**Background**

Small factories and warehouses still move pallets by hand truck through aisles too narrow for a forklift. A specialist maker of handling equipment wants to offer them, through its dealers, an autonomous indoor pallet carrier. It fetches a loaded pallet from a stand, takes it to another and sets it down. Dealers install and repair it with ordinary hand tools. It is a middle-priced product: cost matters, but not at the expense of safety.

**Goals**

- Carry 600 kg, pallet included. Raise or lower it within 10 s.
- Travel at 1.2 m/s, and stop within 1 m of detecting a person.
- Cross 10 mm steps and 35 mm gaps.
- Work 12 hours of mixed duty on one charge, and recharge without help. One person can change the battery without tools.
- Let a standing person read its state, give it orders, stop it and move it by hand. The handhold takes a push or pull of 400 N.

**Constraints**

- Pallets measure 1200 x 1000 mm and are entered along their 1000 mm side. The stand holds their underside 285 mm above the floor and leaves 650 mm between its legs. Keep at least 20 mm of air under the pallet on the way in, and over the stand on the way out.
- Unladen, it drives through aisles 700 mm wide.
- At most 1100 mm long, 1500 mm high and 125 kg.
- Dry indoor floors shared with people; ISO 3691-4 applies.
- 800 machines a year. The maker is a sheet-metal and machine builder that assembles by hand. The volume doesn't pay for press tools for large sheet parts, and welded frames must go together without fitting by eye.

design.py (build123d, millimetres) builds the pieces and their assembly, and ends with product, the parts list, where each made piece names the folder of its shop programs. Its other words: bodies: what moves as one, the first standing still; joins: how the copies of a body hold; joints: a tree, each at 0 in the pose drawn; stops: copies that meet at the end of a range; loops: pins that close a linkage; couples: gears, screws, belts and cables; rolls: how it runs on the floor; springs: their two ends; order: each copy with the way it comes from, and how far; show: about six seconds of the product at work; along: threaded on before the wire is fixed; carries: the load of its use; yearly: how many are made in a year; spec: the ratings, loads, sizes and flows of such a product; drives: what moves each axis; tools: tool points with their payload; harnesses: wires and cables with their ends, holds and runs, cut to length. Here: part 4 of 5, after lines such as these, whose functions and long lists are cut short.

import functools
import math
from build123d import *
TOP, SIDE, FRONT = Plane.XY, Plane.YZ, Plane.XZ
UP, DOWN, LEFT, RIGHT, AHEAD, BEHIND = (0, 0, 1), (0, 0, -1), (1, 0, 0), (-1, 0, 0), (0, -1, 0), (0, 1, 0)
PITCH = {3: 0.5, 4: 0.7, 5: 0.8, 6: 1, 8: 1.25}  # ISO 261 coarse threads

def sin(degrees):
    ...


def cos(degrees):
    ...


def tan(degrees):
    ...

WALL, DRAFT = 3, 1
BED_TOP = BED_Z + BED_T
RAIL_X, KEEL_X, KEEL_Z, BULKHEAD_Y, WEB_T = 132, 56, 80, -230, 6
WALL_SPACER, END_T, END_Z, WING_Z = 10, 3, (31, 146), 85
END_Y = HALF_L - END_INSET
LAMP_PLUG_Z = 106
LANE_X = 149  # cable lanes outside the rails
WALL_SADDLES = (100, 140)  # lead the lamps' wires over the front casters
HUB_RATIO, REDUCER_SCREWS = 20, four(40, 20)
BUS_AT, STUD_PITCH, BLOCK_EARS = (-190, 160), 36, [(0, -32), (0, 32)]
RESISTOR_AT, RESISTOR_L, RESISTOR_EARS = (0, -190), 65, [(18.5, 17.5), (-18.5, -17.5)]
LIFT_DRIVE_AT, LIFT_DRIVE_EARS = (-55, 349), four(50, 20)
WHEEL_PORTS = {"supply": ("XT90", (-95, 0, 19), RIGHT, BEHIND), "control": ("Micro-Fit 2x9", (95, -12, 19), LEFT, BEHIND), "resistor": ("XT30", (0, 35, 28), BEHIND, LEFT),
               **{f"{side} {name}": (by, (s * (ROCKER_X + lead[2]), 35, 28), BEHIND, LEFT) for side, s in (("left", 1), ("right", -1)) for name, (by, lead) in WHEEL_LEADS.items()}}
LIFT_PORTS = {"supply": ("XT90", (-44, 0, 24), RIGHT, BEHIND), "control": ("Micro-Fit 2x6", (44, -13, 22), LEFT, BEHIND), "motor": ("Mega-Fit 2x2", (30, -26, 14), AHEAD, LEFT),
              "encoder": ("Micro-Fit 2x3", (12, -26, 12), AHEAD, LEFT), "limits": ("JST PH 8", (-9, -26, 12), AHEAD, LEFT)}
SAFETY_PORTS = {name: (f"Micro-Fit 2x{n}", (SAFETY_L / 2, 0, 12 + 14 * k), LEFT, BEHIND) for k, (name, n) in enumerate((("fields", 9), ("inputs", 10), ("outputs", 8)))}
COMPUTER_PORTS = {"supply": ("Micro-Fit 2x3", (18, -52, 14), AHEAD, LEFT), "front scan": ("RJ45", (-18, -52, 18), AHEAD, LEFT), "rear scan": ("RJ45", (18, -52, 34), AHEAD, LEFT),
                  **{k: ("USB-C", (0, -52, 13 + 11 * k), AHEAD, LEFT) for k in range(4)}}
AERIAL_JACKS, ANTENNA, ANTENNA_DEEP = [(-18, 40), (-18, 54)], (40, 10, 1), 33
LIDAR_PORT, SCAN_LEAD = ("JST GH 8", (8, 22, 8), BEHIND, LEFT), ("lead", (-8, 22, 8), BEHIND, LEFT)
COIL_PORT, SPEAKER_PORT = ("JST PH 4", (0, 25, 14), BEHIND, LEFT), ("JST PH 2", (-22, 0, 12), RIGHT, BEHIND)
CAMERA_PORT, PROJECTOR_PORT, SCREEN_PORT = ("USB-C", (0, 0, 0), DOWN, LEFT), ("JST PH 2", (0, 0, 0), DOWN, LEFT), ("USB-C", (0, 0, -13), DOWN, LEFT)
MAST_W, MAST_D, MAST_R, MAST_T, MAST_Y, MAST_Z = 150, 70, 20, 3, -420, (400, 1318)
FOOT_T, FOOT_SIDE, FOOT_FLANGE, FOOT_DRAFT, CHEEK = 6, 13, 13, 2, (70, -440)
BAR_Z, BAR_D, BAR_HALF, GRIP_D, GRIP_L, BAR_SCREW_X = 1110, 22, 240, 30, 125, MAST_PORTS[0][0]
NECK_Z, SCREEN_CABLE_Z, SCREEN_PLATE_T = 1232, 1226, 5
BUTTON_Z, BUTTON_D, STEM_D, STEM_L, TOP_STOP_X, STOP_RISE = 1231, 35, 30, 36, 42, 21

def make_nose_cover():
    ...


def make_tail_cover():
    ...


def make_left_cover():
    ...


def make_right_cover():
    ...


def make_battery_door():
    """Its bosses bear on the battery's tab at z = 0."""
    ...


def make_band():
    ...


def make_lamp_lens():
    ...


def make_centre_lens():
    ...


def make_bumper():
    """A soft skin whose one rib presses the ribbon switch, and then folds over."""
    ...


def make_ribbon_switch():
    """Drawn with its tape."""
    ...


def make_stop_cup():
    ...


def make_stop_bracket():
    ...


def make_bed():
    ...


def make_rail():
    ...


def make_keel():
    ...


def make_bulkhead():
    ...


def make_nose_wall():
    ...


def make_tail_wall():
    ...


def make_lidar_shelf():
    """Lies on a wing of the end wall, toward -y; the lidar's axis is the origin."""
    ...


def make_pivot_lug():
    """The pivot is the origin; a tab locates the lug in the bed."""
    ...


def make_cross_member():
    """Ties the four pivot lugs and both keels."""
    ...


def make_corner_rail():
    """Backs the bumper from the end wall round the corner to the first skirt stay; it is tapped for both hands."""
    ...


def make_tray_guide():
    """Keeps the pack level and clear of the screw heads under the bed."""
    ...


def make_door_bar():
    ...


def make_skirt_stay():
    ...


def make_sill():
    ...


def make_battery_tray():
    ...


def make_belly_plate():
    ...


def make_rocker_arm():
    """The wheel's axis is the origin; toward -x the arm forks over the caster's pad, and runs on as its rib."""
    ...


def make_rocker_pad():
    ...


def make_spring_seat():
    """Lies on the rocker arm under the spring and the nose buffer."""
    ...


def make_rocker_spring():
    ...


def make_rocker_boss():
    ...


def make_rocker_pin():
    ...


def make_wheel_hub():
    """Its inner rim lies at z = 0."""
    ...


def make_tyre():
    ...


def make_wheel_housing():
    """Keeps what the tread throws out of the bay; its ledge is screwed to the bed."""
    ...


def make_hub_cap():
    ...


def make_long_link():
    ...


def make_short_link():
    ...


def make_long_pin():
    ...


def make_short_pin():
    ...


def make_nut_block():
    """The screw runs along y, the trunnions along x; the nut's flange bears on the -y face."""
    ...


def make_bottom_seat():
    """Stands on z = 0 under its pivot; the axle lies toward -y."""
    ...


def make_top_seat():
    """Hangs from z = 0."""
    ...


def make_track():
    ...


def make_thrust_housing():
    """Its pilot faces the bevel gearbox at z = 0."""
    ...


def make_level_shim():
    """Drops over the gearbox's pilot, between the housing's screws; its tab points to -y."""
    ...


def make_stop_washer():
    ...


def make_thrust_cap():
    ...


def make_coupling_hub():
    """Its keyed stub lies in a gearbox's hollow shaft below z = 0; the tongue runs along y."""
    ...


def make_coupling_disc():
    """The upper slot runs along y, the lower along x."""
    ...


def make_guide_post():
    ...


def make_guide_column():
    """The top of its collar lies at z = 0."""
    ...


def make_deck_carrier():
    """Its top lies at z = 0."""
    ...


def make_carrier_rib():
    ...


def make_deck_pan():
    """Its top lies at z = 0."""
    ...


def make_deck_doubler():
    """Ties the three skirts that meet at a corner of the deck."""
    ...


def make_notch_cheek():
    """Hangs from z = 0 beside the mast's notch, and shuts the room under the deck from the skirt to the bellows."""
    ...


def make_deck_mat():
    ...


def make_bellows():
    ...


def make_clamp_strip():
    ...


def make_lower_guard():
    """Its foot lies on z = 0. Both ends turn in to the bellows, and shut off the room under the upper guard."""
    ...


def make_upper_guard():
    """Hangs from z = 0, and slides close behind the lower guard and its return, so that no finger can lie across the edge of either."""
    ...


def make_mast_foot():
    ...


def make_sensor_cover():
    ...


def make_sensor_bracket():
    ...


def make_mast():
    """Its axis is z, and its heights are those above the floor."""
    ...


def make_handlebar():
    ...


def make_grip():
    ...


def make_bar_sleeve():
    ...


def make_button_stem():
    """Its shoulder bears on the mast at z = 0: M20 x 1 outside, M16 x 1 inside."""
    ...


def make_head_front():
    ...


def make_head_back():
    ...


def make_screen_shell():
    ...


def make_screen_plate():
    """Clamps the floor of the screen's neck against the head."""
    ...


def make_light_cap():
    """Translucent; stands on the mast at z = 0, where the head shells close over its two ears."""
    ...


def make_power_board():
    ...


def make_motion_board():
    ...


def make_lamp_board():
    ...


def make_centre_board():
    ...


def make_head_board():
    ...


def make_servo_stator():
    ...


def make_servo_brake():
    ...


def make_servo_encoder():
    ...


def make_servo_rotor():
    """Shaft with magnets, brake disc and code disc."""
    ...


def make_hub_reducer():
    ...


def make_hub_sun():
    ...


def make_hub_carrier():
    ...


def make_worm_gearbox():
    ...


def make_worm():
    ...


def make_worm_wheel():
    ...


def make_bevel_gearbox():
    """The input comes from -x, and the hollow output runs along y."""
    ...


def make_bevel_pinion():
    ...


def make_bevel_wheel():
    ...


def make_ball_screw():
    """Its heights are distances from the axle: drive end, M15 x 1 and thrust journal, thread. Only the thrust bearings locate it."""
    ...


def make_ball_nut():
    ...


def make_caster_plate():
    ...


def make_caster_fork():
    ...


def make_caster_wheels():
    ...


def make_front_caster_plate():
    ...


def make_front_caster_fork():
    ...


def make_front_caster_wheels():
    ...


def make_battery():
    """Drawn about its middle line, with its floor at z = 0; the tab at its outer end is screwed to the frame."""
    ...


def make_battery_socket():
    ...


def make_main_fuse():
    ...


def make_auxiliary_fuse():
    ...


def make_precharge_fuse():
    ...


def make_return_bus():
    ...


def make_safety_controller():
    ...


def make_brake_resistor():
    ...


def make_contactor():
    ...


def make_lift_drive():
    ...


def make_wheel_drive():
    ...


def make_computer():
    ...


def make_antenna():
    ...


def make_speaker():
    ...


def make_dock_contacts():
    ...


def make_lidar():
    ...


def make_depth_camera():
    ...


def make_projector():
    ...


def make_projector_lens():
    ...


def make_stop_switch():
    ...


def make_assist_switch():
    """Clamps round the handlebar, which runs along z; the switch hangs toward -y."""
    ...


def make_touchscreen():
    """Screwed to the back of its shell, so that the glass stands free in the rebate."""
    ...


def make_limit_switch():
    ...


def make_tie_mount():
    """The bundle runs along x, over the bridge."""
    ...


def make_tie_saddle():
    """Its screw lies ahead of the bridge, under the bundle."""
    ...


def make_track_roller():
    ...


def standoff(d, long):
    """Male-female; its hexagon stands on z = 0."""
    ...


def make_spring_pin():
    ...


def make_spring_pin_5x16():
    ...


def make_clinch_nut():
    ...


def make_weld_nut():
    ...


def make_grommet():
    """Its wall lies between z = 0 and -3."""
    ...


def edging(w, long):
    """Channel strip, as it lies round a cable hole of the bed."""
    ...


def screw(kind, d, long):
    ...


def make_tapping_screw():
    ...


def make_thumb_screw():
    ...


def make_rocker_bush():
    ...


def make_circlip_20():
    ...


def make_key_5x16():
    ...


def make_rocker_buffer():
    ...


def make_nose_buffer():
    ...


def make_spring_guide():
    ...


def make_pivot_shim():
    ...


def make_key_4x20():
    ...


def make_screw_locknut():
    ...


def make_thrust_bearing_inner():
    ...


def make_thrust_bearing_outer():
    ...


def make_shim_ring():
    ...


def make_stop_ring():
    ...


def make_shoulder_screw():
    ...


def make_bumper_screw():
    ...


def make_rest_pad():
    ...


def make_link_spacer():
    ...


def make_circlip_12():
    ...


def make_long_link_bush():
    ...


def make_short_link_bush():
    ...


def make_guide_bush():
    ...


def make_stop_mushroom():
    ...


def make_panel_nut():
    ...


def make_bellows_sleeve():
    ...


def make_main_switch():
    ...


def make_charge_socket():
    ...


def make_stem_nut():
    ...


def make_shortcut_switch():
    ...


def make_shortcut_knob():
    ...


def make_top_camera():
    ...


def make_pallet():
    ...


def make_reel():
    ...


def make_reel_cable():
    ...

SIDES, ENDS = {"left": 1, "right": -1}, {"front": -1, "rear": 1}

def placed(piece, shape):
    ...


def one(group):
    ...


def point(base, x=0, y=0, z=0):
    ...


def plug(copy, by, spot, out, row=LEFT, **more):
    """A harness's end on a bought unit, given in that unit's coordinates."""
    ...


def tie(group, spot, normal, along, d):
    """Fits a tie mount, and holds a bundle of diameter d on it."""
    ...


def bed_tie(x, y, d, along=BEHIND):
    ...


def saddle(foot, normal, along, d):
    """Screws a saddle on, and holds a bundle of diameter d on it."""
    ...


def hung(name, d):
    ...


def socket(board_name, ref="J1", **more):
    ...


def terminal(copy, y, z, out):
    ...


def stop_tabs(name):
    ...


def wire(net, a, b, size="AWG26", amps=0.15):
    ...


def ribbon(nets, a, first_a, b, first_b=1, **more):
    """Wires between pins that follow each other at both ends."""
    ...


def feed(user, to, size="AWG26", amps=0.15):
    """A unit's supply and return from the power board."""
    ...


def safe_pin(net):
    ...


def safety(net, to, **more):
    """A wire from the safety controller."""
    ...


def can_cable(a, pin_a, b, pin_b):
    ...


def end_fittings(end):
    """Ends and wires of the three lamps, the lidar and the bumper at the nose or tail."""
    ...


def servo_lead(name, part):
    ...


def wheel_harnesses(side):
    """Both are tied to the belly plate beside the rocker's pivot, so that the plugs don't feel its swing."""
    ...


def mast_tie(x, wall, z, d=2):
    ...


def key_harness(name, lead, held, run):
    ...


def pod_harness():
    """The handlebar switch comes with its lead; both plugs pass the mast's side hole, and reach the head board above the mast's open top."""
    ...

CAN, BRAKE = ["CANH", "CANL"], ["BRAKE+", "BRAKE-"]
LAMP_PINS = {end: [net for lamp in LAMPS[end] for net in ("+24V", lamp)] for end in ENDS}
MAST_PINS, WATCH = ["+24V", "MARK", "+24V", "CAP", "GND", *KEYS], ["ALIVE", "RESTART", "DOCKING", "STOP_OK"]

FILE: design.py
TAIL_PINS, NOSE_PINS = [*LAMP_PINS["rear"], *CAN, "+24V", "GND", *WATCH], [*LAMP_PINS["front"], *CAN, *MAST_PINS]
PERMITS, QUICK_STOP = ["STO_A", "STO_B", "BRAKE_FEED"], ["SS1_A", "SS1_B"]
CASES, SPEEDS = ["CASE_A", "CASE_NOT_A", "CASE_B", "CASE_NOT_B"], ["SPEED_LA", "SPEED_LB", "SPEED_RA", "SPEED_RB", "SPEED_SCREEN"]
RELEASE_KEY, HEIGHTS = ["RELEASE_TEST", "RELEASE_NO", "RELEASE_NC"], ["DOWN", "UP"]
SAFE_PINS = {"inputs": ["STOP_A1", "STOP_A4", "STOP_B1", "STOP_B4", *[f"{net}{k}" for net in ("BUMP_F", "BUMP_R", "MIRROR") for k in (1, 2)], *WATCH[:-1], *RELEASE_KEY, *HEIGHTS],
             "fields": [*[net for end in "FR" for net in (f"FIELD_{end}1", f"FIELD_{end}2", *[f"{case}_{end}" for case in CASES])], *SPEEDS],
             "outputs": ["+24V_DRIVE", "GND", *[f"{drive}_{net}" for drive in ("WHEEL", "LIFT") for net in PERMITS], "COIL+", "COIL-", "PRE_COIL", WATCH[-1], *QUICK_STOP, "RELEASE"]}
SIGNAL = {"size": "AWG28", "amps": 0.02}  # from outputs that limit their current

# Supply rails
#   48 V, 26 A, 60 A peak (the drives' limit): battery with its 30 A main fuse, contactor, wheel drive and lift drive; back by the return bus. All of it is 6 mm2.
#   48 V, 2 A, fused 4 A in the pack's face and 3 A on the board: the battery's auxiliary outlet to the power board. The main switch wakes it, and it outlasts the main outlet by the pack's reserve.
#   48 V, 1.2 A for a moment: precharge from the power board through 47 ohm to the drives' DC link, where a 2 A fuse in the lift drive guards the wire's other end.
#   48 V, 0.7 A, fused 1.5 A: power board to the computer, whose USB ports give 5 V, 2 A to the three cameras and the touchscreen.
#   24 V, 0.7 A, fused 2 A: first converter to motion board (3.3 V), lamps, projector and lidars.
#   24 V, 1.3 A, fused 2 A: second converter to safety controller, contactor coil, the three brakes and the drives' logic.
#   54.6 V, 13 A: dock contacts and charging socket to the battery's two charging inlets, which it keeps dead until a charger is on them.
# Drivers and inputs
#   Wheel motors, brakes and encoders: wheel drive, by the motor and encoder harnesses. Above 58 V its chopper puts the braking energy (510 J) into the brake resistor.
#   Lift motor: lift drive, by Lift motor; its brake, encoder and both limit switches by Lift feedback.
#   Lamps, projector and hand switches: motion board, by Main, Mast and the key leads. Speaker, antennas and the lidars' Ethernet: computer. There is no fan.
#   CAN runs in twisted pairs from the computer through wheel drive, motion board and lift drive to the battery socket; both ends have 120 ohm.
# Stopping
#   The safety controller reads the three stop buttons (two channels with test pulses), both bumpers, both lidars' fields and the motion board's 24 V ALIVE pulses.
#   It also reads each wheel's speed and direction from the wheel drive's safe encoder outputs, and both limit switches of the deck, which the lift drive loops through.
#   On a stop it drops both SS1 wires at once, and the wheel drive brakes by its own ramp of 1.2 m/s2; the lift loses STO and its brake's feed at once.
#   At standstill, after 1 s at most, or when a wheel is 0.1 s behind the ramp, it takes away STO, the brakes' feed and the contactor's coil. STO and contactor each stop the motors alone.
#   From 1.2 m/s that takes 0.6 m, or 0.63 m on the spring brakes; a lidar's 0.1 s of response adds 0.12 m.
#   It goes on 2 s after a field is clear, but after any other stop only on a shortcut button. The mirror contact must show the contactor open, and the precharge runs for 1 s.
# Fields: two complementary pairs of safe outputs choose one of four in each lidar. The last two need DOCKING from the motion board, and end in a stop above their speed.
#   Deck down: 650 wide, 1000 ahead and 300 behind. Deck not down: 1400 wide, 1000 ahead and 300 behind the pallet. Backing and turning on the spot are held to 0.3 m/s.
#   In the pallet stand, to 0.3 m/s: 600 wide and 200 beyond each end. At the dock, to 0.03 m/s: none at the tail, where the bumper stops the robot within its travel.
# Brake release: the handlebar's button is a changeover contact on a test pulse, read by the safety controller; one that sticks, or any short, locks the release out.
#   A fresh press at standstill gives RELEASE and the brakes' only feed, without STO, for 30 s at most. Letting go, a stop button, a bumper or 0.3 m/s closes the brakes.
HEAVY, CHARGING, STUD = "6 mm2 silicone", {"size": "2.5 mm2 silicone", "amps": 13}, STUD_PITCH / 2
PHASES = [[net, f"drive.{k}", f"motor.{k}", f"AWG16 silicone {colour}", amps] for k, (net, colour, amps) in
          enumerate((("U", "brown", 10), ("V", "black", 10), ("W", "grey", 10), ("PE", "green-yellow", 0)), 1)]
ENCODER_CORES = (("+5V", "brown"), ("GND", "white"), ("D+", "green"), ("D-", "yellow"), ("SCREEN", "grey"))  # the last is the drain wire
ENCODER_CABLE = {"kind": "5x0.14 screened twisted-pair cable", "d": 4.2, "from": "drive", "to": "encoder",
                 "cores": [[net, str(k), str(k), colour, 0.1] for k, (net, colour) in enumerate(ENCODER_CORES, 1)]}
SCAN_CABLE = {"kind": "Cat6 slim patch cable", "d": 3.8, "from": "scanner", "to": "network", "amps": 0.1}
SPEED_CABLE = {"kind": "5x0.08 screened twisted-pair cable", "d": 3.6, "from": "wheel drive", "to": "fields",
               "cores": [[net, str(k), str(safe_pin(net)[1]), colour, 0.02] for k, (net, (_, colour)) in enumerate(zip(SPEEDS, ENCODER_CORES), 13)]}
MAST_PLUG = {"by": "Micro-Fit 2x8", "at": [25, -352, 156], "row": LEFT}
(NOSE_ENDS, NOSE_WIRES), (TAIL_ENDS, TAIL_WIRES) = end_fittings("front"), end_fittings("rear")
HARNESSES = [
    {"name": "Battery plus", "after": "@battery bay", "ends": {"pack": plug("Battery socket-1", "lead", (-14, 0, 8), UP), "contactor": terminal("Contactor-1", -14, 24, AHEAD)},
     "holds": {"t1": bed_tie(-213, 155, 5.5)}, "runs": [["pack", 140, [-208, 112, 80], [-214, 108, 123], "t1", 115, "contactor"]], "wires": [wire("BAT+", "pack.1", "contactor.1", HEAVY, 26)]},
    {"name": "Battery minus", "after": "@battery bay", "ends": {"pack": plug("Battery socket-1", "lead", (-6, 0, 8), UP), "bus": terminal("Return bus-1", -STUD, 14, AHEAD)},
     "runs": [["pack", 120, [-198, 120, 82], [-192, 104, 123], "bus"]], "wires": [wire("BAT-", "pack.1", "bus.1", HEAVY, 26)]},
    {"name": "Wheel supply", "after": "@wheel drive",
     "ends": {"contactor": terminal("Contactor-1", 14, 24, LEFT), "bus": terminal("Return bus-1", STUD, 14, LEFT), "drive": plug("Wheel drive-1", *WHEEL_PORTS["supply"])},
     "holds": {"t1": bed_tie(-LANE_X, 240, 5.5), "t2": bed_tie(-LANE_X, 120, 10), "t3": bed_tie(-LANE_X, 15, 10), "t4": bed_tie(-LANE_X, -112, 10),
               "t5": hung("wheel supply", 10)},
     "runs": [["contactor", 100, [-160, 290, 150], "t1", 125, "t2"], ["bus", 76, [-158, 165, 140], "t2"],
              {"via": ["t2", 110, "t3", 132, "t4", 100, [-149, -164, 123], "t5", 105, [-134, -220, 88], [-136, -198, 60], "drive"], "cover": "ties"}],
     "wires": [wire("DRIVE+", "contactor.1", "drive.1", HEAVY, 17), wire("BAT-", "bus.1", "drive.2", HEAVY, 17)]},
    {"name": "Lift supply", "after": "@wheel drive",
     "ends": {"contactor": terminal("Contactor-1", 14, 26, BEHIND), "bus": terminal("Return bus-1", STUD, 16, BEHIND), "drive": plug("Lift drive-1", *LIFT_PORTS["supply"])},
     "holds": {"t1": bed_tie(-176, 270, 5.5), "y": {"at": [-148, LIFT_DRIVE_AT[1], 150], "along": LEFT}},
     "runs": [["bus", 87, [-182, 225, 138], "t1", 100, [-174, 325, 136], "y"], ["contactor", 84, [-190, 344, 154], "y"], ["y", 30, "drive"]],
     "wires": [wire("DRIVE+", "contactor.1", "drive.1", HEAVY, 9), wire("BAT-", "bus.1", "drive.2", HEAVY, 9)]},
    {"name": "Chopper", "after": "@wheel drive", "ends": {"drive": plug("Wheel drive-1", *WHEEL_PORTS["resistor"]), "resistor": plug("Brake resistor-1", "lead", (0, -RESISTOR_L / 2, 12), AHEAD)},
     "runs": [["drive", 80, [0, -126, 85], "resistor"]], "wires": ribbon(["DUMP+", "DUMP-"], "drive", 1, "resistor", size="AWG16 silicone", amps=5.5)},
    *[harness for side in SIDES for harness in wheel_harnesses(side)],
    {"name": "Lift motor", "after": "Lift drive-1", "ends": {"drive": plug("Lift drive-1", *LIFT_PORTS["motor"]), "motor": servo_lead("lift", "motor")}, "holds": {"t1": bed_tie(34, 240, 7.5)},
     "runs": [{"via": ["drive", 100, [8, 286, 138], "t1", 130, [16, 165, 133], "motor"], "cover": "twisted"}], "wires": PHASES},
    {"name": "Lift feedback", "after": "Lift drive-1",
     "ends": {"drive": plug("Lift drive-1", *LIFT_PORTS["encoder"]), "limits": plug("Lift drive-1", *LIFT_PORTS["limits"]), "encoder": servo_lead("lift", "encoder"),
              "brake": servo_lead("lift", "brake"), "down": plug("Limit switch-1", "lead", (0, 0, 22), UP), "up": plug("Limit switch-2", "lead", (0, 0, 22), UP)},
     "holds": {"t1": bed_tie(-34, 262, 6)},
     "runs": [["drive", 56, "t1", 115, [-12, 200, 131], "encoder"], ["limits", 70, "t1", 130, [-24, 180, 134], "brake"], {"via": ["t1", 85, [-20, 210, 143], "down"], "cover": "sleeve"},
              {"via": ["t1", 120, [-25, 222, 165], [-12, 206, 198], "up"], "cover": "sleeve"}],
     "cables": [ENCODER_CABLE],
     "wires": ribbon(["+24V", "GND", "DOWN"], "limits", 1, "down") + ribbon(["+24V", "GND", "UP"], "limits", 4, "up") + ribbon(BRAKE, "limits", 7, "brake", size="AWG24", amps=0.3)},
    {"name": "Charging", "after": "@battery bay",
     "ends": {"pack": plug("Battery socket-1", "lead", (8, -4, 8), UP), "charger": plug("Charge socket-1", "solder", (0, 0, -14), DOWN, pitch=6),
              "dock plus": plug("Dock contacts-1", "ring M5", (22, 0, -6), BEHIND, DOWN), "dock minus": plug("Dock contacts-1", "ring M5", (-22, 0, -6), LEFT, DOWN)},
     "holds": {f"t{k}": hung(f"charging {k}", 9) for k in (1, 2, 3, 4)},
     "runs": [{"via": ["pack", 122, [-196, 158, 80], [-184, 200, 106], "t1", 84, [-165, 265, 109], "t2", 67, [-76, 272, 111], "t3", 46, "t4"], "cover": "braid"},
              ["t4", 64, [-66, 366, 92], "charger"], ["t4", 85, [-52, 378, 106], "dock plus"], ["t4", 115, [-55, 374, 96], [-15, 378, 80], "dock minus"]],
     "wires": [*ribbon(["CHARGE+", "CHARGE-"], "pack", 1, "charger", **CHARGING), wire("DOCK+", "pack.3", "dock plus.1", **CHARGING), wire("DOCK-", "pack.4", "dock minus.1", **CHARGING)]},
    {"name": "Front scan", "after": "Computer-1", "ends": {"scanner": plug(one("front lidar"), *SCAN_LEAD), "network": plug("Computer-1", *COMPUTER_PORTS["front scan"], keyed="any port serves")},
     "holds": {"t1": bed_tie(-78, -287, 3.8, LEFT), "t2": bed_tie(-46, -238, 3.8)}, "runs": [["scanner", 105, [-130, -294, 152], "t1", 75, [-52, -278, 133], "t2", 75, "network"]], "cables": [SCAN_CABLE]},
    {"name": "Main", "after": "@mast",
     "ends": {"power": socket("power board"), "motion rear": socket("motion board"), "motion front": socket("motion board", "J2"), **NOSE_ENDS, **TAIL_ENDS,
              **{name: plug("Safety controller-1", *port) for name, port in SAFETY_PORTS.items()}, **{f"{side} stop": stop_tabs(side) for side in SIDES},
              "pack": plug("Battery socket-1", "lead", (8, 5, 8), UP), "coil": plug("Contactor-1", *COIL_PORT), "switch": plug("Main switch-1", "solder", (0, 0, -14), DOWN, pitch=5),
              "wheel drive": plug("Wheel drive-1", *WHEEL_PORTS["control"]), "lift drive": plug("Lift drive-1", *LIFT_PORTS["control"]), "speaker": plug("Speaker-1", *SPEAKER_PORT),
              "computer": plug("Computer-1", *COMPUTER_PORTS["supply"]), "network": plug("Computer-1", *COMPUTER_PORTS["rear scan"], keyed="any port serves"),
              "scanner": plug(one("rear lidar"), *SCAN_LEAD), "mast": {**MAST_PLUG, "out": BEHIND, "mates": "Mast.base"}},
     "holds": {**{f"l{k}": bed_tie(LANE_X, y, 11) for k, y in enumerate((235, 145, 55, -30, -118, -208))}, "l6": tie("rails", (RAIL_X + WEB_T, -255, 152), LEFT, BEHIND, 10),
               "n1": bed_tie(62, -294, 9.5, LEFT), "n2": bed_tie(34, -240, 6.5), "n3": hung("nose", 4), "n4": bed_tie(-62, -304, 2.5, LEFT),
               "n5": hung("wheel control", 8),
               **{f"w{k + 1 - s}": saddle((s * x, END_T - END_Y, LAMP_PLUG_Z), BEHIND, (-s, 0, 0), 3) for s in (1, -1) for k, x in enumerate(WALL_SADDLES)},
               "t1": bed_tie(192, 245, 5.5), "t2": hung("tail left", 2), "t3": bed_tie(90, 287, 11, LEFT), "t4": hung("safety", 11), "t5": hung("tail", 9),
               "r1": bed_tie(-40, 386, 5.5, LEFT), "r2": bed_tie(-135, 384, 5.5, LEFT), "r3": hung("tail right", 5), "r4": hung("pack", 5)},
     "runs": [{"via": ["t4", 86, [46, 288, 121], "t3", 122, [130, 288, 157], [149, 272, 150], "l0", 95, "l1", 95, "l2", 90, "l3", 93, "l4", 95, "l5", 53, "l6", 115, [122, -292, 154], "n1"], "cover": "braid"},
              {"via": ["motion rear", 75, [190, 212, 160], "t1", 150, [172, 286, 146], [135, 298, 156], "t3"], "cover": "braid"}, {"via": ["motion front", 100, [170, 110, 160], [153, 92, 150], "l2"], "cover": "braid"},
              {"via": ["t3", 110, [58, 296, 150], [36, 320, 161], "power"], "cover": "braid"}, ["t3", 85, [120, 300, 152], "rear lidar"], ["l0", 100, [153, 290, 160], "scanner"],
              ["t1", 95, [198, 292, 123], "t2", 45, "rear left lamp"], ["t4", 55, "inputs"], ["t4", 48, "fields"], ["t4", 65, "outputs"], {"via": ["t4", 33.5, "t5"], "cover": "braid"},
              ["t5", 72, [52, 372, 88], "switch"], ["t5", 72, [15, 376, 100], "rear centre lamp"],
              ["t5", 145, [14, 372, 62], [-22, 378, 50], "rear bumper"], ["t5", 112, [21, 380, 123], [15, 360, 148], "lift drive"],
              {"via": ["t5", 110, [13, 384, 123], "r1", 100, "r2", 140, [-190, 358, 134], [-205, 338, 123], "r3", 100, "r4", 115, [-214, 165, 80], "pack"], "cover": "braid"},
              ["r2", 115, [-190, 350, 141], "coil"], ["r3", 90, "rear right lamp"], ["r4", 85, [-186, 228, 92], [-179, 243, 86], [-186, 250, 94], "right stop"],
              ["l4", 95, [147, -164, 123], "n5", 120, [134, -226, 84], "wheel drive"], ["l4", 60, "speaker"], ["l5", 130, [180, -206, 138], [203, -212, 123], [188, -238, 97], "left stop"],
              ["n1", 75, [38, -282, 135], "n2", 85, "computer"], ["n2", 80, "network"], {"via": ["n1", 85, [26, -312, 150], "mast"], "cover": "braid"}, ["n1", 130, "n4", 100, [-115, -305, 150], "front lidar"],
              ["n1", 110, [10, -305, 123], "n3", 50, "front centre lamp"], ["n3", 140, [-10, -375, 80], [15, -365, 52], "front bumper"],
              ["n3", 130, [25, -385, 104], [60, -390, 104], "w0", 45, "w1", 60, [172, -378, 106], "front left lamp"],
              ["n3", 130, [-25, -385, 104], [-60, -390, 104], "w2", 45, "w3", 60, [-172, -378, 106], "front right lamp"]],
     "cables": [SCAN_CABLE, SPEED_CABLE, can_cable("computer", 3, "wheel drive", 7), can_cable("wheel drive", 9, "motion front", 7), can_cable("motion rear", 7, "lift drive", 7), can_cable("lift drive", 9, "pack", 3)],
     "wires": [*feed("pack", "pack", "AWG22", 2), *feed("computer", "computer", "AWG24", 0.7), *feed("safety", "outputs", "AWG22", 1.2), *feed("wheel drive", "wheel drive"), *feed("lift drive", "lift drive"),
               *ribbon(["+24V", "GND"], "power", 5, "motion rear", 9, size="AWG24", amps=0.6), *NOSE_WIRES, *TAIL_WIRES, *ribbon(MAST_PINS, "motion front", 9, "mast"),
               *ribbon(["SOUND+", "SOUND-"], "computer", 5, "speaker", amps=1), *ribbon(["WAKE", "WAKE_BACK"], "pack", 5, "switch"),
               *[safety(f"{drive.upper()}_{net}", f"{drive} drive.{k}", amps=0.6 if "BRAKE" in net else 0.05) for drive in ("wheel", "lift") for k, net in enumerate(PERMITS, 3)],
               *[safety(net, f"coil.{k}") for k, net in enumerate(("COIL+", "COIL-", "MIRROR1", "MIRROR2"), 1)], *[safety(net, f"motion rear.{k}") for k, net in enumerate(WATCH, 11)],
               wire("PRECHARGE", "power.17", "lift drive.6", "AWG22", 1.2), safety("PRE_COIL", "power.18"),
               *[safety(net, f"mast.{k}", **SIGNAL) for k, net in enumerate(RELEASE_KEY, 13)], safety("RELEASE", "wheel drive.6", **SIGNAL),
               *[safety(net, f"{drive} drive.{k}", **SIGNAL) for drive, nets in (("wheel", QUICK_STOP), ("lift", HEIGHTS)) for k, net in enumerate(nets, 11)],
               *[w for k, c in enumerate("AB", 1) for w in (safety(f"STOP_{c}1", f"right stop.{k}1"), wire(f"STOP_{c}2", f"right stop.{k}2", f"left stop.{k}1"),
                                                            wire(f"STOP_{c}3", f"left stop.{k}2", f"mast.{7 + 2 * k}"), safety(f"STOP_{c}4", f"mast.{8 + 2 * k}"))]]},

    {"name": "Mast", "after": "@mast",
     "ends": {"base": {**MAST_PLUG, "out": AHEAD, "mates": "Main.mast"}, "head": socket("head board"), "stop": stop_tabs("head"),
              **{f"usb{k}": plug("Computer-1", *COMPUTER_PORTS[k], keyed="any port serves") for k in range(4)}, "projector": plug("Projector-1", *PROJECTOR_PORT),
              **{name: plug(one(name), *CAMERA_PORT, exit=AHEAD) for name in ("front camera", "floor camera")},
              "top camera": plug("Top camera-1", "JST GH 4", (0, 0, -18), DOWN), "screen": plug("Touchscreen-1", *SCREEN_PORT),
              **{f"antenna{k}": plug(f"Antenna-{k}", "U.FL", (0, 0, ANTENNA[2] + 1.2), UP, BEHIND, exit=RIGHT) for k in (1, 2)},
              **{f"radio{k}": plug("Computer-1", "SMA", (x, -54, z), AHEAD, keyed="any port serves") for k, (x, z) in enumerate(AERIAL_JACKS, 1)}},
     "holds": {"t1": bed_tie(-34, -272, 8.5), "t2": tie("foot", (-14, MAST_Y + MAST_D / 2 - FOOT_T, 272), AHEAD, UP, 9), "t3": mast_tie(10, 1, 1180, 8),
               "t4": tie("foot", (-16, -356, BED_TOP + FOOT_FLANGE - (356 + MAST_Y) * tan(DRAFT)), (0, -sin(DRAFT), cos(DRAFT)), (0, cos(DRAFT), sin(DRAFT)), 8.5)},
     "runs": [["usb0", 115, "t1"], ["usb1", 118, "t1"], ["usb2", 115, "t1"], ["usb3", 120, "t1"], ["radio1", 115, "t1"], ["radio2", 125, "t1"], ["t4", 140, [4, -388, 185], "floor camera"],
              {"via": ["t1", 95, [-20, -328, 151], "t4", 145, [-20, -394, 215], "t2", 940, [-10, -402, 395], [5, -398, BAR_Z], "t3"], "cover": "braid"}, ["base", 145, [16, -392, 205], "t2"],
              ["t2", 95, [14, -402, 312], "projector"], ["t2", 112, [-16, -420, 306], "front camera"], ["t3", 160, [25, -410, 1245], [0, -450, SCREEN_CABLE_Z], "screen"],
              ["t3", 190, [-25, -435, 1255], "top camera"], {"via": ["t3", 170, [60, -420, 1205], "stop"], "cover": "sleeve"},
              {"via": ["t3", 205, [-58, -412, 1205], "head"], "cover": "sleeve"},
              ["t3", 175, [6, -410, 1222], [4, -455, SCREEN_CABLE_Z], [28, -483, 1208], "antenna1"], ["t3", 175, [-2, -410, 1222], [-4, -455, SCREEN_CABLE_Z], [-28, -483, 1208], "antenna2"]],
     "cables": [*[{"kind": "USB cable", "d": 3.5, "from": f"usb{k}", "to": name, "amps": 1} for k, name in enumerate(("floor camera", "front camera", "top camera", "screen"))],
                *[{"kind": "coax RG178", "d": 1.8, "from": f"radio{k}", "to": f"antenna{k}", "amps": 0.1} for k in (1, 2)]],
     "wires": [*ribbon(MAST_PINS[:2], "base", 1, "projector"), *ribbon(["+24V", "CAP>RETURN", *MAST_PINS[4:]], "base", 3, "head"),
               *ribbon(["STOP_A3", "STOP_A4"], "base", 9, "stop", 11), *ribbon(["STOP_B3", "STOP_B4"], "base", 11, "stop", 21),
               *ribbon(RELEASE_KEY, "base", 13, "head", 7)]},
    key_harness("right", plug(one("shortcut -1"), "lead", (0, 0, -18), DOWN), (-14, 1, 1262), ["key", 105, [-60, MAST_Y, BUTTON_Z], "t1", 115, [-58, -425, 1272], "board"]),
    pod_harness(),
    key_harness("left", plug(one("shortcut 1"), "lead", (0, 0, -18), DOWN), (14, -1, 1280), ["key", 115, [60, MAST_Y, BUTTON_Z], "t1", 102, [-18, -438, 1278], "board"]),
]
TIED = ["bed", "rails", "belly", "foot", "mast"]

if __name__ == "__main__":
    assembly = Compound(children=[
        *placed("Bed", make_bed()),  # Bed
        *placed("Rail", make_rail()),  # Rail
        *placed("Keel", make_keel()),  # Keel
        *placed("Bulkhead", make_bulkhead()),  # Bulkhead
        *placed("Nose wall", make_nose_wall()),  # Nose wall
        *placed("Tail wall", make_tail_wall()),  # Tail wall
        *placed("Cross member", make_cross_member()),  # Cross member
        *placed("Corner rail", make_corner_rail()),  # Corner rail
        *placed("Tray guide", make_tray_guide()),  # Tray guide
        *placed("Door bar", make_door_bar()),  # Door bar
        *placed("Skirt stay", make_skirt_stay()),  # Skirt stay
        *placed("Sill", make_sill()),  # Sill
        *placed("Edging 20x44", edging(20, 44)),  # Edging 20x44
        *placed("Edging 40x24", edging(40, 24)),  # Edging 40x24
        *placed("Edging 34x24", edging(34, 24)),  # Edging 34x24
        *placed("Edging 20x18", edging(20, 18)),  # Edging 20x18
        *placed("Pivot lug", make_pivot_lug()),  # Pivot lug
        *placed("Rocker arm", make_rocker_arm()),  # Rocker arm
        *placed("Rocker boss", make_rocker_boss()),  # Rocker boss
        *placed("Rocker pad", make_rocker_pad()),  # Rocker pad
        *placed("Rocker pin", make_rocker_pin()),  # Rocker pin
        *placed("Rocker bush", make_rocker_bush()),  # Rocker bush
        *placed("Circlip 20", make_circlip_20()),  # Circlip 20
        *placed("Hub reducer", make_hub_reducer()),  # Hub reducer
        *placed("Hub sun", make_hub_sun()),  # Hub sun
        *placed("Hub carrier", make_hub_carrier()),  # Hub carrier
        *placed("Cap screw M6x20", screw("Cap", 6, 20)),  # Cap screw M6x20
        *placed("Servo stator", make_servo_stator()),  # Servo stator
        *placed("Servo brake", make_servo_brake()),  # Servo brake
        *placed("Servo encoder", make_servo_encoder()),  # Servo encoder
        *placed("Servo rotor", make_servo_rotor()),  # Servo rotor
        *placed("Key 5x16", make_key_5x16()),  # Key 5x16
        *placed("Cap screw M5x16", screw("Cap", 5, 16)),  # Cap screw M5x16
        *placed("Wheel hub", make_wheel_hub()),  # Wheel hub
        *placed("Tyre", make_tyre()),  # Tyre
        *placed("Cap screw M6x16", screw("Cap", 6, 16)),  # Cap screw M6x16
        *placed("Hub cap", make_hub_cap()),  # Hub cap
        *placed("Wheel housing", make_wheel_housing()),  # Wheel housing
        *placed("Button screw M3x8", screw("Button", 3, 8)),  # Button screw M3x8
        *placed("Rocker buffer", make_rocker_buffer()),  # Rocker buffer
        *placed("Nose buffer", make_nose_buffer()),  # Nose buffer
        *placed("Spring seat", make_spring_seat()),  # Spring seat
        *placed("Rocker spring", make_rocker_spring()),  # Rocker spring
        *placed("Spring guide", make_spring_guide()),  # Spring guide
        *placed("Pivot shim", make_pivot_shim()),  # Pivot shim
        *placed("Worm gearbox", make_worm_gearbox()),  # Worm gearbox
        *placed("Worm", make_worm()),  # Worm
        *placed("Worm wheel", make_worm_wheel()),  # Worm wheel
        *placed("Coupling hub", make_coupling_hub()),  # Coupling hub
        *placed("Coupling disc", make_coupling_disc()),  # Coupling disc
        *placed("Button screw M6x16", screw("Button", 6, 16)),  # Button screw M6x16
        *placed("Bevel gearbox", make_bevel_gearbox()),  # Bevel gearbox
        *placed("Bevel pinion", make_bevel_pinion()),  # Bevel pinion
        *placed("Bevel wheel", make_bevel_wheel()),  # Bevel wheel
        *placed("Caster plate", make_caster_plate()),  # Caster plate
        *placed("Caster fork", make_caster_fork()),  # Caster fork
        *placed("Caster wheels", make_caster_wheels()),  # Caster wheels
        *placed("Front caster plate", make_front_caster_plate()),  # Front caster plate
        *placed("Front caster fork", make_front_caster_fork()),  # Front caster fork
        *placed("Front caster wheels", make_front_caster_wheels()),  # Front caster wheels
        *placed("Cap screw M8x12", screw("Cap", 8, 12)),  # Cap screw M8x12
        *placed("Cap screw M8x16", screw("Cap", 8, 16)),  # Cap screw M8x16
        *placed("Ball screw RH", make_ball_screw()),  # Ball screw RH
        *placed("Key 4x20", make_key_4x20()),  # Key 4x20
        *placed("Screw locknut", make_screw_locknut()),  # Screw locknut
        *placed("Thrust bearing inner", make_thrust_bearing_inner()),  # Thrust bearing inner
        *placed("Thrust bearing outer", make_thrust_bearing_outer()),  # Thrust bearing outer
        *placed("Shim ring", make_shim_ring()),  # Shim ring
        *placed("Thrust housing", make_thrust_housing()),  # Thrust housing
        *placed("Thrust cap", make_thrust_cap()),  # Thrust cap
        *placed("Level shim", make_level_shim()),  # Level shim
        *placed("Stop ring", make_stop_ring()),  # Stop ring
        *placed("Stop washer", make_stop_washer()),  # Stop washer
        *placed("Shoulder screw", make_shoulder_screw()),  # Shoulder screw
        *placed("Cap screw M5x45", screw("Cap", 5, 45)),  # Cap screw M5x45
        *placed("Ball nut RH", make_ball_nut()),  # Ball nut RH
        *placed("Nut block", make_nut_block()),  # Nut block
        *placed("Track", make_track()),  # Track
        *placed("Cap screw M5x22", screw("Cap", 5, 22)),  # Cap screw M5x22
        *placed("Bottom seat", make_bottom_seat()),  # Bottom seat
        *placed("Spring pin", make_spring_pin()),  # Spring pin
        *placed("Spring pin 5x16", make_spring_pin_5x16()),  # Spring pin 5x16
        *placed("Rest pad", make_rest_pad()),  # Rest pad
        *placed("Top seat", make_top_seat()),  # Top seat
        *placed("Link spacer", make_link_spacer()),  # Link spacer
        *placed("Long pin", make_long_pin()),  # Long pin
        *placed("Circlip 12", make_circlip_12()),  # Circlip 12
        *placed("Short pin", make_short_pin()),  # Short pin
        *placed("Long link", make_long_link()),  # Long link
        *placed("Short link", make_short_link()),  # Short link
        *placed("Long link bush", make_long_link_bush()),  # Long link bush
        *placed("Short link bush", make_short_link_bush()),  # Short link bush
        *placed("Track roller", make_track_roller()),  # Track roller
        *placed("Ball screw LH", make_ball_screw()),  # Ball screw LH
        *placed("Ball nut LH", make_ball_nut()),  # Ball nut LH
        *placed("Guide post", make_guide_post()),  # Guide post
        *placed("Guide bush", make_guide_bush()),  # Guide bush
        *placed("Guide column", make_guide_column()),  # Guide column
        *placed("Button screw M5x16", screw("Button", 5, 16)),  # Button screw M5x16
        *placed("Button screw M8x16", screw("Button", 8, 16)),  # Button screw M8x16
        *placed("Limit switch", make_limit_switch()),  # Limit switch
        *placed("Deck carrier", make_deck_carrier()),  # Deck carrier
        *placed("Carrier rib", make_carrier_rib()),  # Carrier rib
        *placed("Deck pan", make_deck_pan()),  # Deck pan
        *placed("Weld nut", make_weld_nut()),  # Weld nut
        *placed("Deck doubler", make_deck_doubler()),  # Deck doubler
        *placed("Notch cheek", make_notch_cheek()),  # Notch cheek
        *placed("Deck mat", make_deck_mat()),  # Deck mat
        *placed("Bellows", make_bellows()),  # Bellows
        *placed("Lidar shelf", make_lidar_shelf()),  # Lidar shelf
        *placed("Lidar", make_lidar()),  # Lidar
        *placed("Button screw M3x20", screw("Button", 3, 20)),  # Button screw M3x20
        *placed("Nose cover", make_nose_cover()),  # Nose cover
        *placed("Left cover", make_left_cover()),  # Left cover
        *placed("Band", make_band()),  # Band
        *placed("Standoff M3x5", standoff(3, 5)),  # Standoff M3x5
        *placed("Lamp board", make_lamp_board()),  # Lamp board
        *placed("Button screw M3x5", screw("Button", 3, 5)),  # Button screw M3x5
        *placed("Lamp lens", make_lamp_lens()),  # Lamp lens
        *placed("Centre board", make_centre_board()),  # Centre board
        *placed("Centre lens", make_centre_lens()),  # Centre lens
        *placed("Bumper", make_bumper()),  # Bumper
        *placed("Ribbon switch", make_ribbon_switch()),  # Ribbon switch
        *placed("Bumper screw", make_bumper_screw()),  # Bumper screw
        *placed("Clinch nut", make_clinch_nut()),  # Clinch nut
        *placed("Standoff M4x10", standoff(4, 10)),  # Standoff M4x10
        *placed("Button screw M4x12", screw("Button", 4, 12)),  # Button screw M4x12
        *placed("Stop bracket", make_stop_bracket()),  # Stop bracket
        *placed("Stop cup", make_stop_cup()),  # Stop cup
        *placed("Stop switch", make_stop_switch()),  # Stop switch
        *placed("Stop mushroom", make_stop_mushroom()),  # Stop mushroom
        *placed("Panel nut", make_panel_nut()),  # Panel nut
        *placed("Button screw M4x6", screw("Button", 4, 6)),  # Button screw M4x6
        *placed("Lower guard", make_lower_guard()),  # Lower guard
        *placed("Upper guard", make_upper_guard()),  # Upper guard
        *placed("Clamp strip", make_clamp_strip()),  # Clamp strip
        *placed("Button screw M4x16", screw("Button", 4, 16)),  # Button screw M4x16
        *placed("Bellows sleeve", make_bellows_sleeve()),  # Bellows sleeve
        *placed("Button screw M4x8", screw("Button", 4, 8)),  # Button screw M4x8
        *placed("Tail cover", make_tail_cover()),  # Tail cover
        *placed("Right cover", make_right_cover()),  # Right cover
        *placed("Standoff M4x40", standoff(4, 40)),  # Standoff M4x40
        *placed("Battery tray", make_battery_tray()),  # Battery tray
        *placed("Button screw M5x8", screw("Button", 5, 8)),  # Button screw M5x8
        *placed("Battery socket", make_battery_socket()),  # Battery socket
        *placed("Battery", make_battery()),  # Battery
        *placed("Battery door", make_battery_door()),  # Battery door
        *placed("Thumb screw", make_thumb_screw()),  # Thumb screw
        *placed("Dock contacts", make_dock_contacts()),  # Dock contacts
        *placed("Main switch", make_main_switch()),  # Main switch
        *placed("Charge socket", make_charge_socket()),  # Charge socket
        *placed("Main fuse", make_main_fuse()),  # Main fuse
        *placed("Auxiliary fuse", make_auxiliary_fuse()),  # Auxiliary fuse
        *placed("Precharge fuse", make_precharge_fuse()),  # Precharge fuse
        *placed("Return bus", make_return_bus()),  # Return bus
        *placed("Contactor", make_contactor()),  # Contactor
        *placed("Lift drive", make_lift_drive()),  # Lift drive
        *placed("Speaker", make_speaker()),  # Speaker
        *placed("Safety controller", make_safety_controller()),  # Safety controller
        *placed("Brake resistor", make_brake_resistor()),  # Brake resistor
        *placed("Computer", make_computer()),  # Computer
        *placed("Antenna", make_antenna()),  # Antenna
        *placed("Belly plate", make_belly_plate()),  # Belly plate
        *placed("Wheel drive", make_wheel_drive()),  # Wheel drive
        *placed("Button screw M4x10", screw("Button", 4, 10)),  # Button screw M4x10
        *placed("Power board", make_power_board()),  # Power board
        *placed("Motion board", make_motion_board()),  # Motion board
        *placed("Mast foot", make_mast_foot()),  # Mast foot
        *placed("Cap screw M8x20", screw("Cap", 8, 20)),  # Cap screw M8x20
        *placed("Mast", make_mast()),  # Mast
        *placed("Cap screw M6x30", screw("Cap", 6, 30)),  # Cap screw M6x30
        *placed("Standoff M4x60", standoff(4, 60)),  # Standoff M4x60
        *placed("Sensor bracket", make_sensor_bracket()),  # Sensor bracket
        *placed("Standoff M4x15", standoff(4, 15)),  # Standoff M4x15
        *placed("Depth camera", make_depth_camera()),  # Depth camera
        *placed("Projector", make_projector()),  # Projector
        *placed("Projector lens", make_projector_lens()),  # Projector lens
        *placed("Sensor cover", make_sensor_cover()),  # Sensor cover
        *placed("Handlebar", make_handlebar()),  # Handlebar
        *placed("Button screw M4x30", screw("Button", 4, 30)),  # Button screw M4x30
        *placed("Assist switch", make_assist_switch()),  # Assist switch
        *placed("Bar sleeve", make_bar_sleeve()),  # Bar sleeve
        *placed("Grip", make_grip()),  # Grip
        *placed("Button stem", make_button_stem()),  # Button stem
        *placed("Stem nut", make_stem_nut()),  # Stem nut
        *placed("Shortcut switch", make_shortcut_switch()),  # Shortcut switch
        *placed("Shortcut knob", make_shortcut_knob()),  # Shortcut knob
        *placed("Light cap", make_light_cap()),  # Light cap
        *placed("Top camera", make_top_camera()),  # Top camera
        *placed("Head board", make_head_board()),  # Head board
        *placed("Tapping screw", make_tapping_screw()),  # Tapping screw
        *placed("Head front", make_head_front()),  # Head front
        *placed("Head back", make_head_back()),  # Head back
        *placed("Screen shell", make_screen_shell()),  # Screen shell
        *placed("Screen plate", make_screen_plate()),  # Screen plate
        *placed("Button screw M4x14", screw("Button", 4, 14)),  # Button screw M4x14
        *placed("Grommet", make_grommet()),  # Grommet
        *placed("Touchscreen", make_touchscreen()),  # Touchscreen
        *placed("Pallet", make_pallet()),  # Pallet
        *placed("Reel", make_reel()),  # Reel
        *placed("Reel cable", make_reel_cable()),  # Reel cable
        *placed("Tie mount", make_tie_mount()),  # Tie mount
        *placed("Tie saddle", make_tie_saddle()),  # Tie saddle
        *placed("Button screw M3x6", screw("Button", 3, 6)),  # Button screw M3x6
    ])

# Screws, standoffs and studs go in with removable threadlocker; those that bear on plastics have a nylon locking patch.
SCREWS = [("Button", 3, 5), ("Button", 3, 6), ("Button", 3, 8), ("Button", 3, 20), ("Button", 4, 6), ("Button", 4, 8), ("Button", 4, 10), ("Button", 4, 12), ("Button", 4, 14), ("Button", 4, 16),
          ("Button", 4, 30), ("Button", 5, 8), ("Button", 5, 16), ("Button", 6, 16), ("Button", 8, 16), ("Cap", 5, 16), ("Cap", 5, 22), ("Cap", 5, 45), ("Cap", 6, 16),
          ("Cap", 6, 20), ("Cap", 6, 30), ("Cap", 8, 12), ("Cap", 8, 16), ("Cap", 8, 20)]
STANDOFFS = [(3, 5), (4, 10), (4, 15), (4, 40), (4, 60)]


def made(name, material, finish, **more):
    return {name: {"folder": name.lower().replace(" ", "_"), "material": material, "finish": finish, **more}}


def bought(name, sold_as, material, finish, grams, threads=(), **more):
    return {name: {"bought": sold_as, "material": material, "finish": finish, "grams": grams, **({"threads": threads} if threads else {}), **more}}


def tapped(d, start, end, spots=((0, 0),), plane=TOP, pitch=None, male=False):
    return [{"male": male, "d": d, "pitch": pitch or PITCH[d], "from": point(plane, x, y, start), "to": point(plane, x, y, end)} for x, y in spots]


S235, S355, DC01, C45, ALU, SHELL = "mild steel S235", "structural steel S355", "steel DC01", "steel C45", "aluminium 6061-T6", "PC-ABS"
BLACK, GRAPHITE, SLATE, ZINC, BLACKED = "black paint", "#2b2f36 plastic", "#363b42 paint", "zinc steel", "blackened steel"
SERVO = "brushless servo motor 48 V 400 W, 10 A, 1.27 N m, 3000 rpm (3500 at most), with 2 N m spring brake 24 V and 17-bit serial safety encoder"
HUB_REDUCER, WORM_BOX = f"planetary hub reducer {HUB_RATIO}:1, 80 N m peak, 3.5 kN radial", "worm gearbox 25:1, centre distance 30, hollow shaft 14, 21 N m"
BEVEL_BOX, CASTER = "spiral bevel gearbox 1:1, size 62, hollow shafts, foot with two dowel holes, 15 N m", "twin-wheel swivel castor 100, low build, polyurethane, plate 88 x 68, 350 kg"
FRONT_CASTER = "twin-wheel swivel castor 80, low build, polyurethane, plate 88 x 68, 280 kg"
STOP, SHORTCUT = "emergency stop button 16 mm, low 30 mm head, 21 high, twist release, 2 NC, 24 V 1 A", "mushroom push button 16 mm, 35 mm head, 1 NO, 24 V"
BALL_SCREW = "ball screw and nut 20 x 5 {}, cut to length, ends machined, 15.2 kN"
DRIVE_FEATURES = "30 A peak, CANopen, two STO inputs, separate 24 V logic and brake supplies"
PROJECTOR, REEL = "LED floor-mark projector 24 V 3 W", "cable on a plywood reel, 48 kg"

PIECES = {}
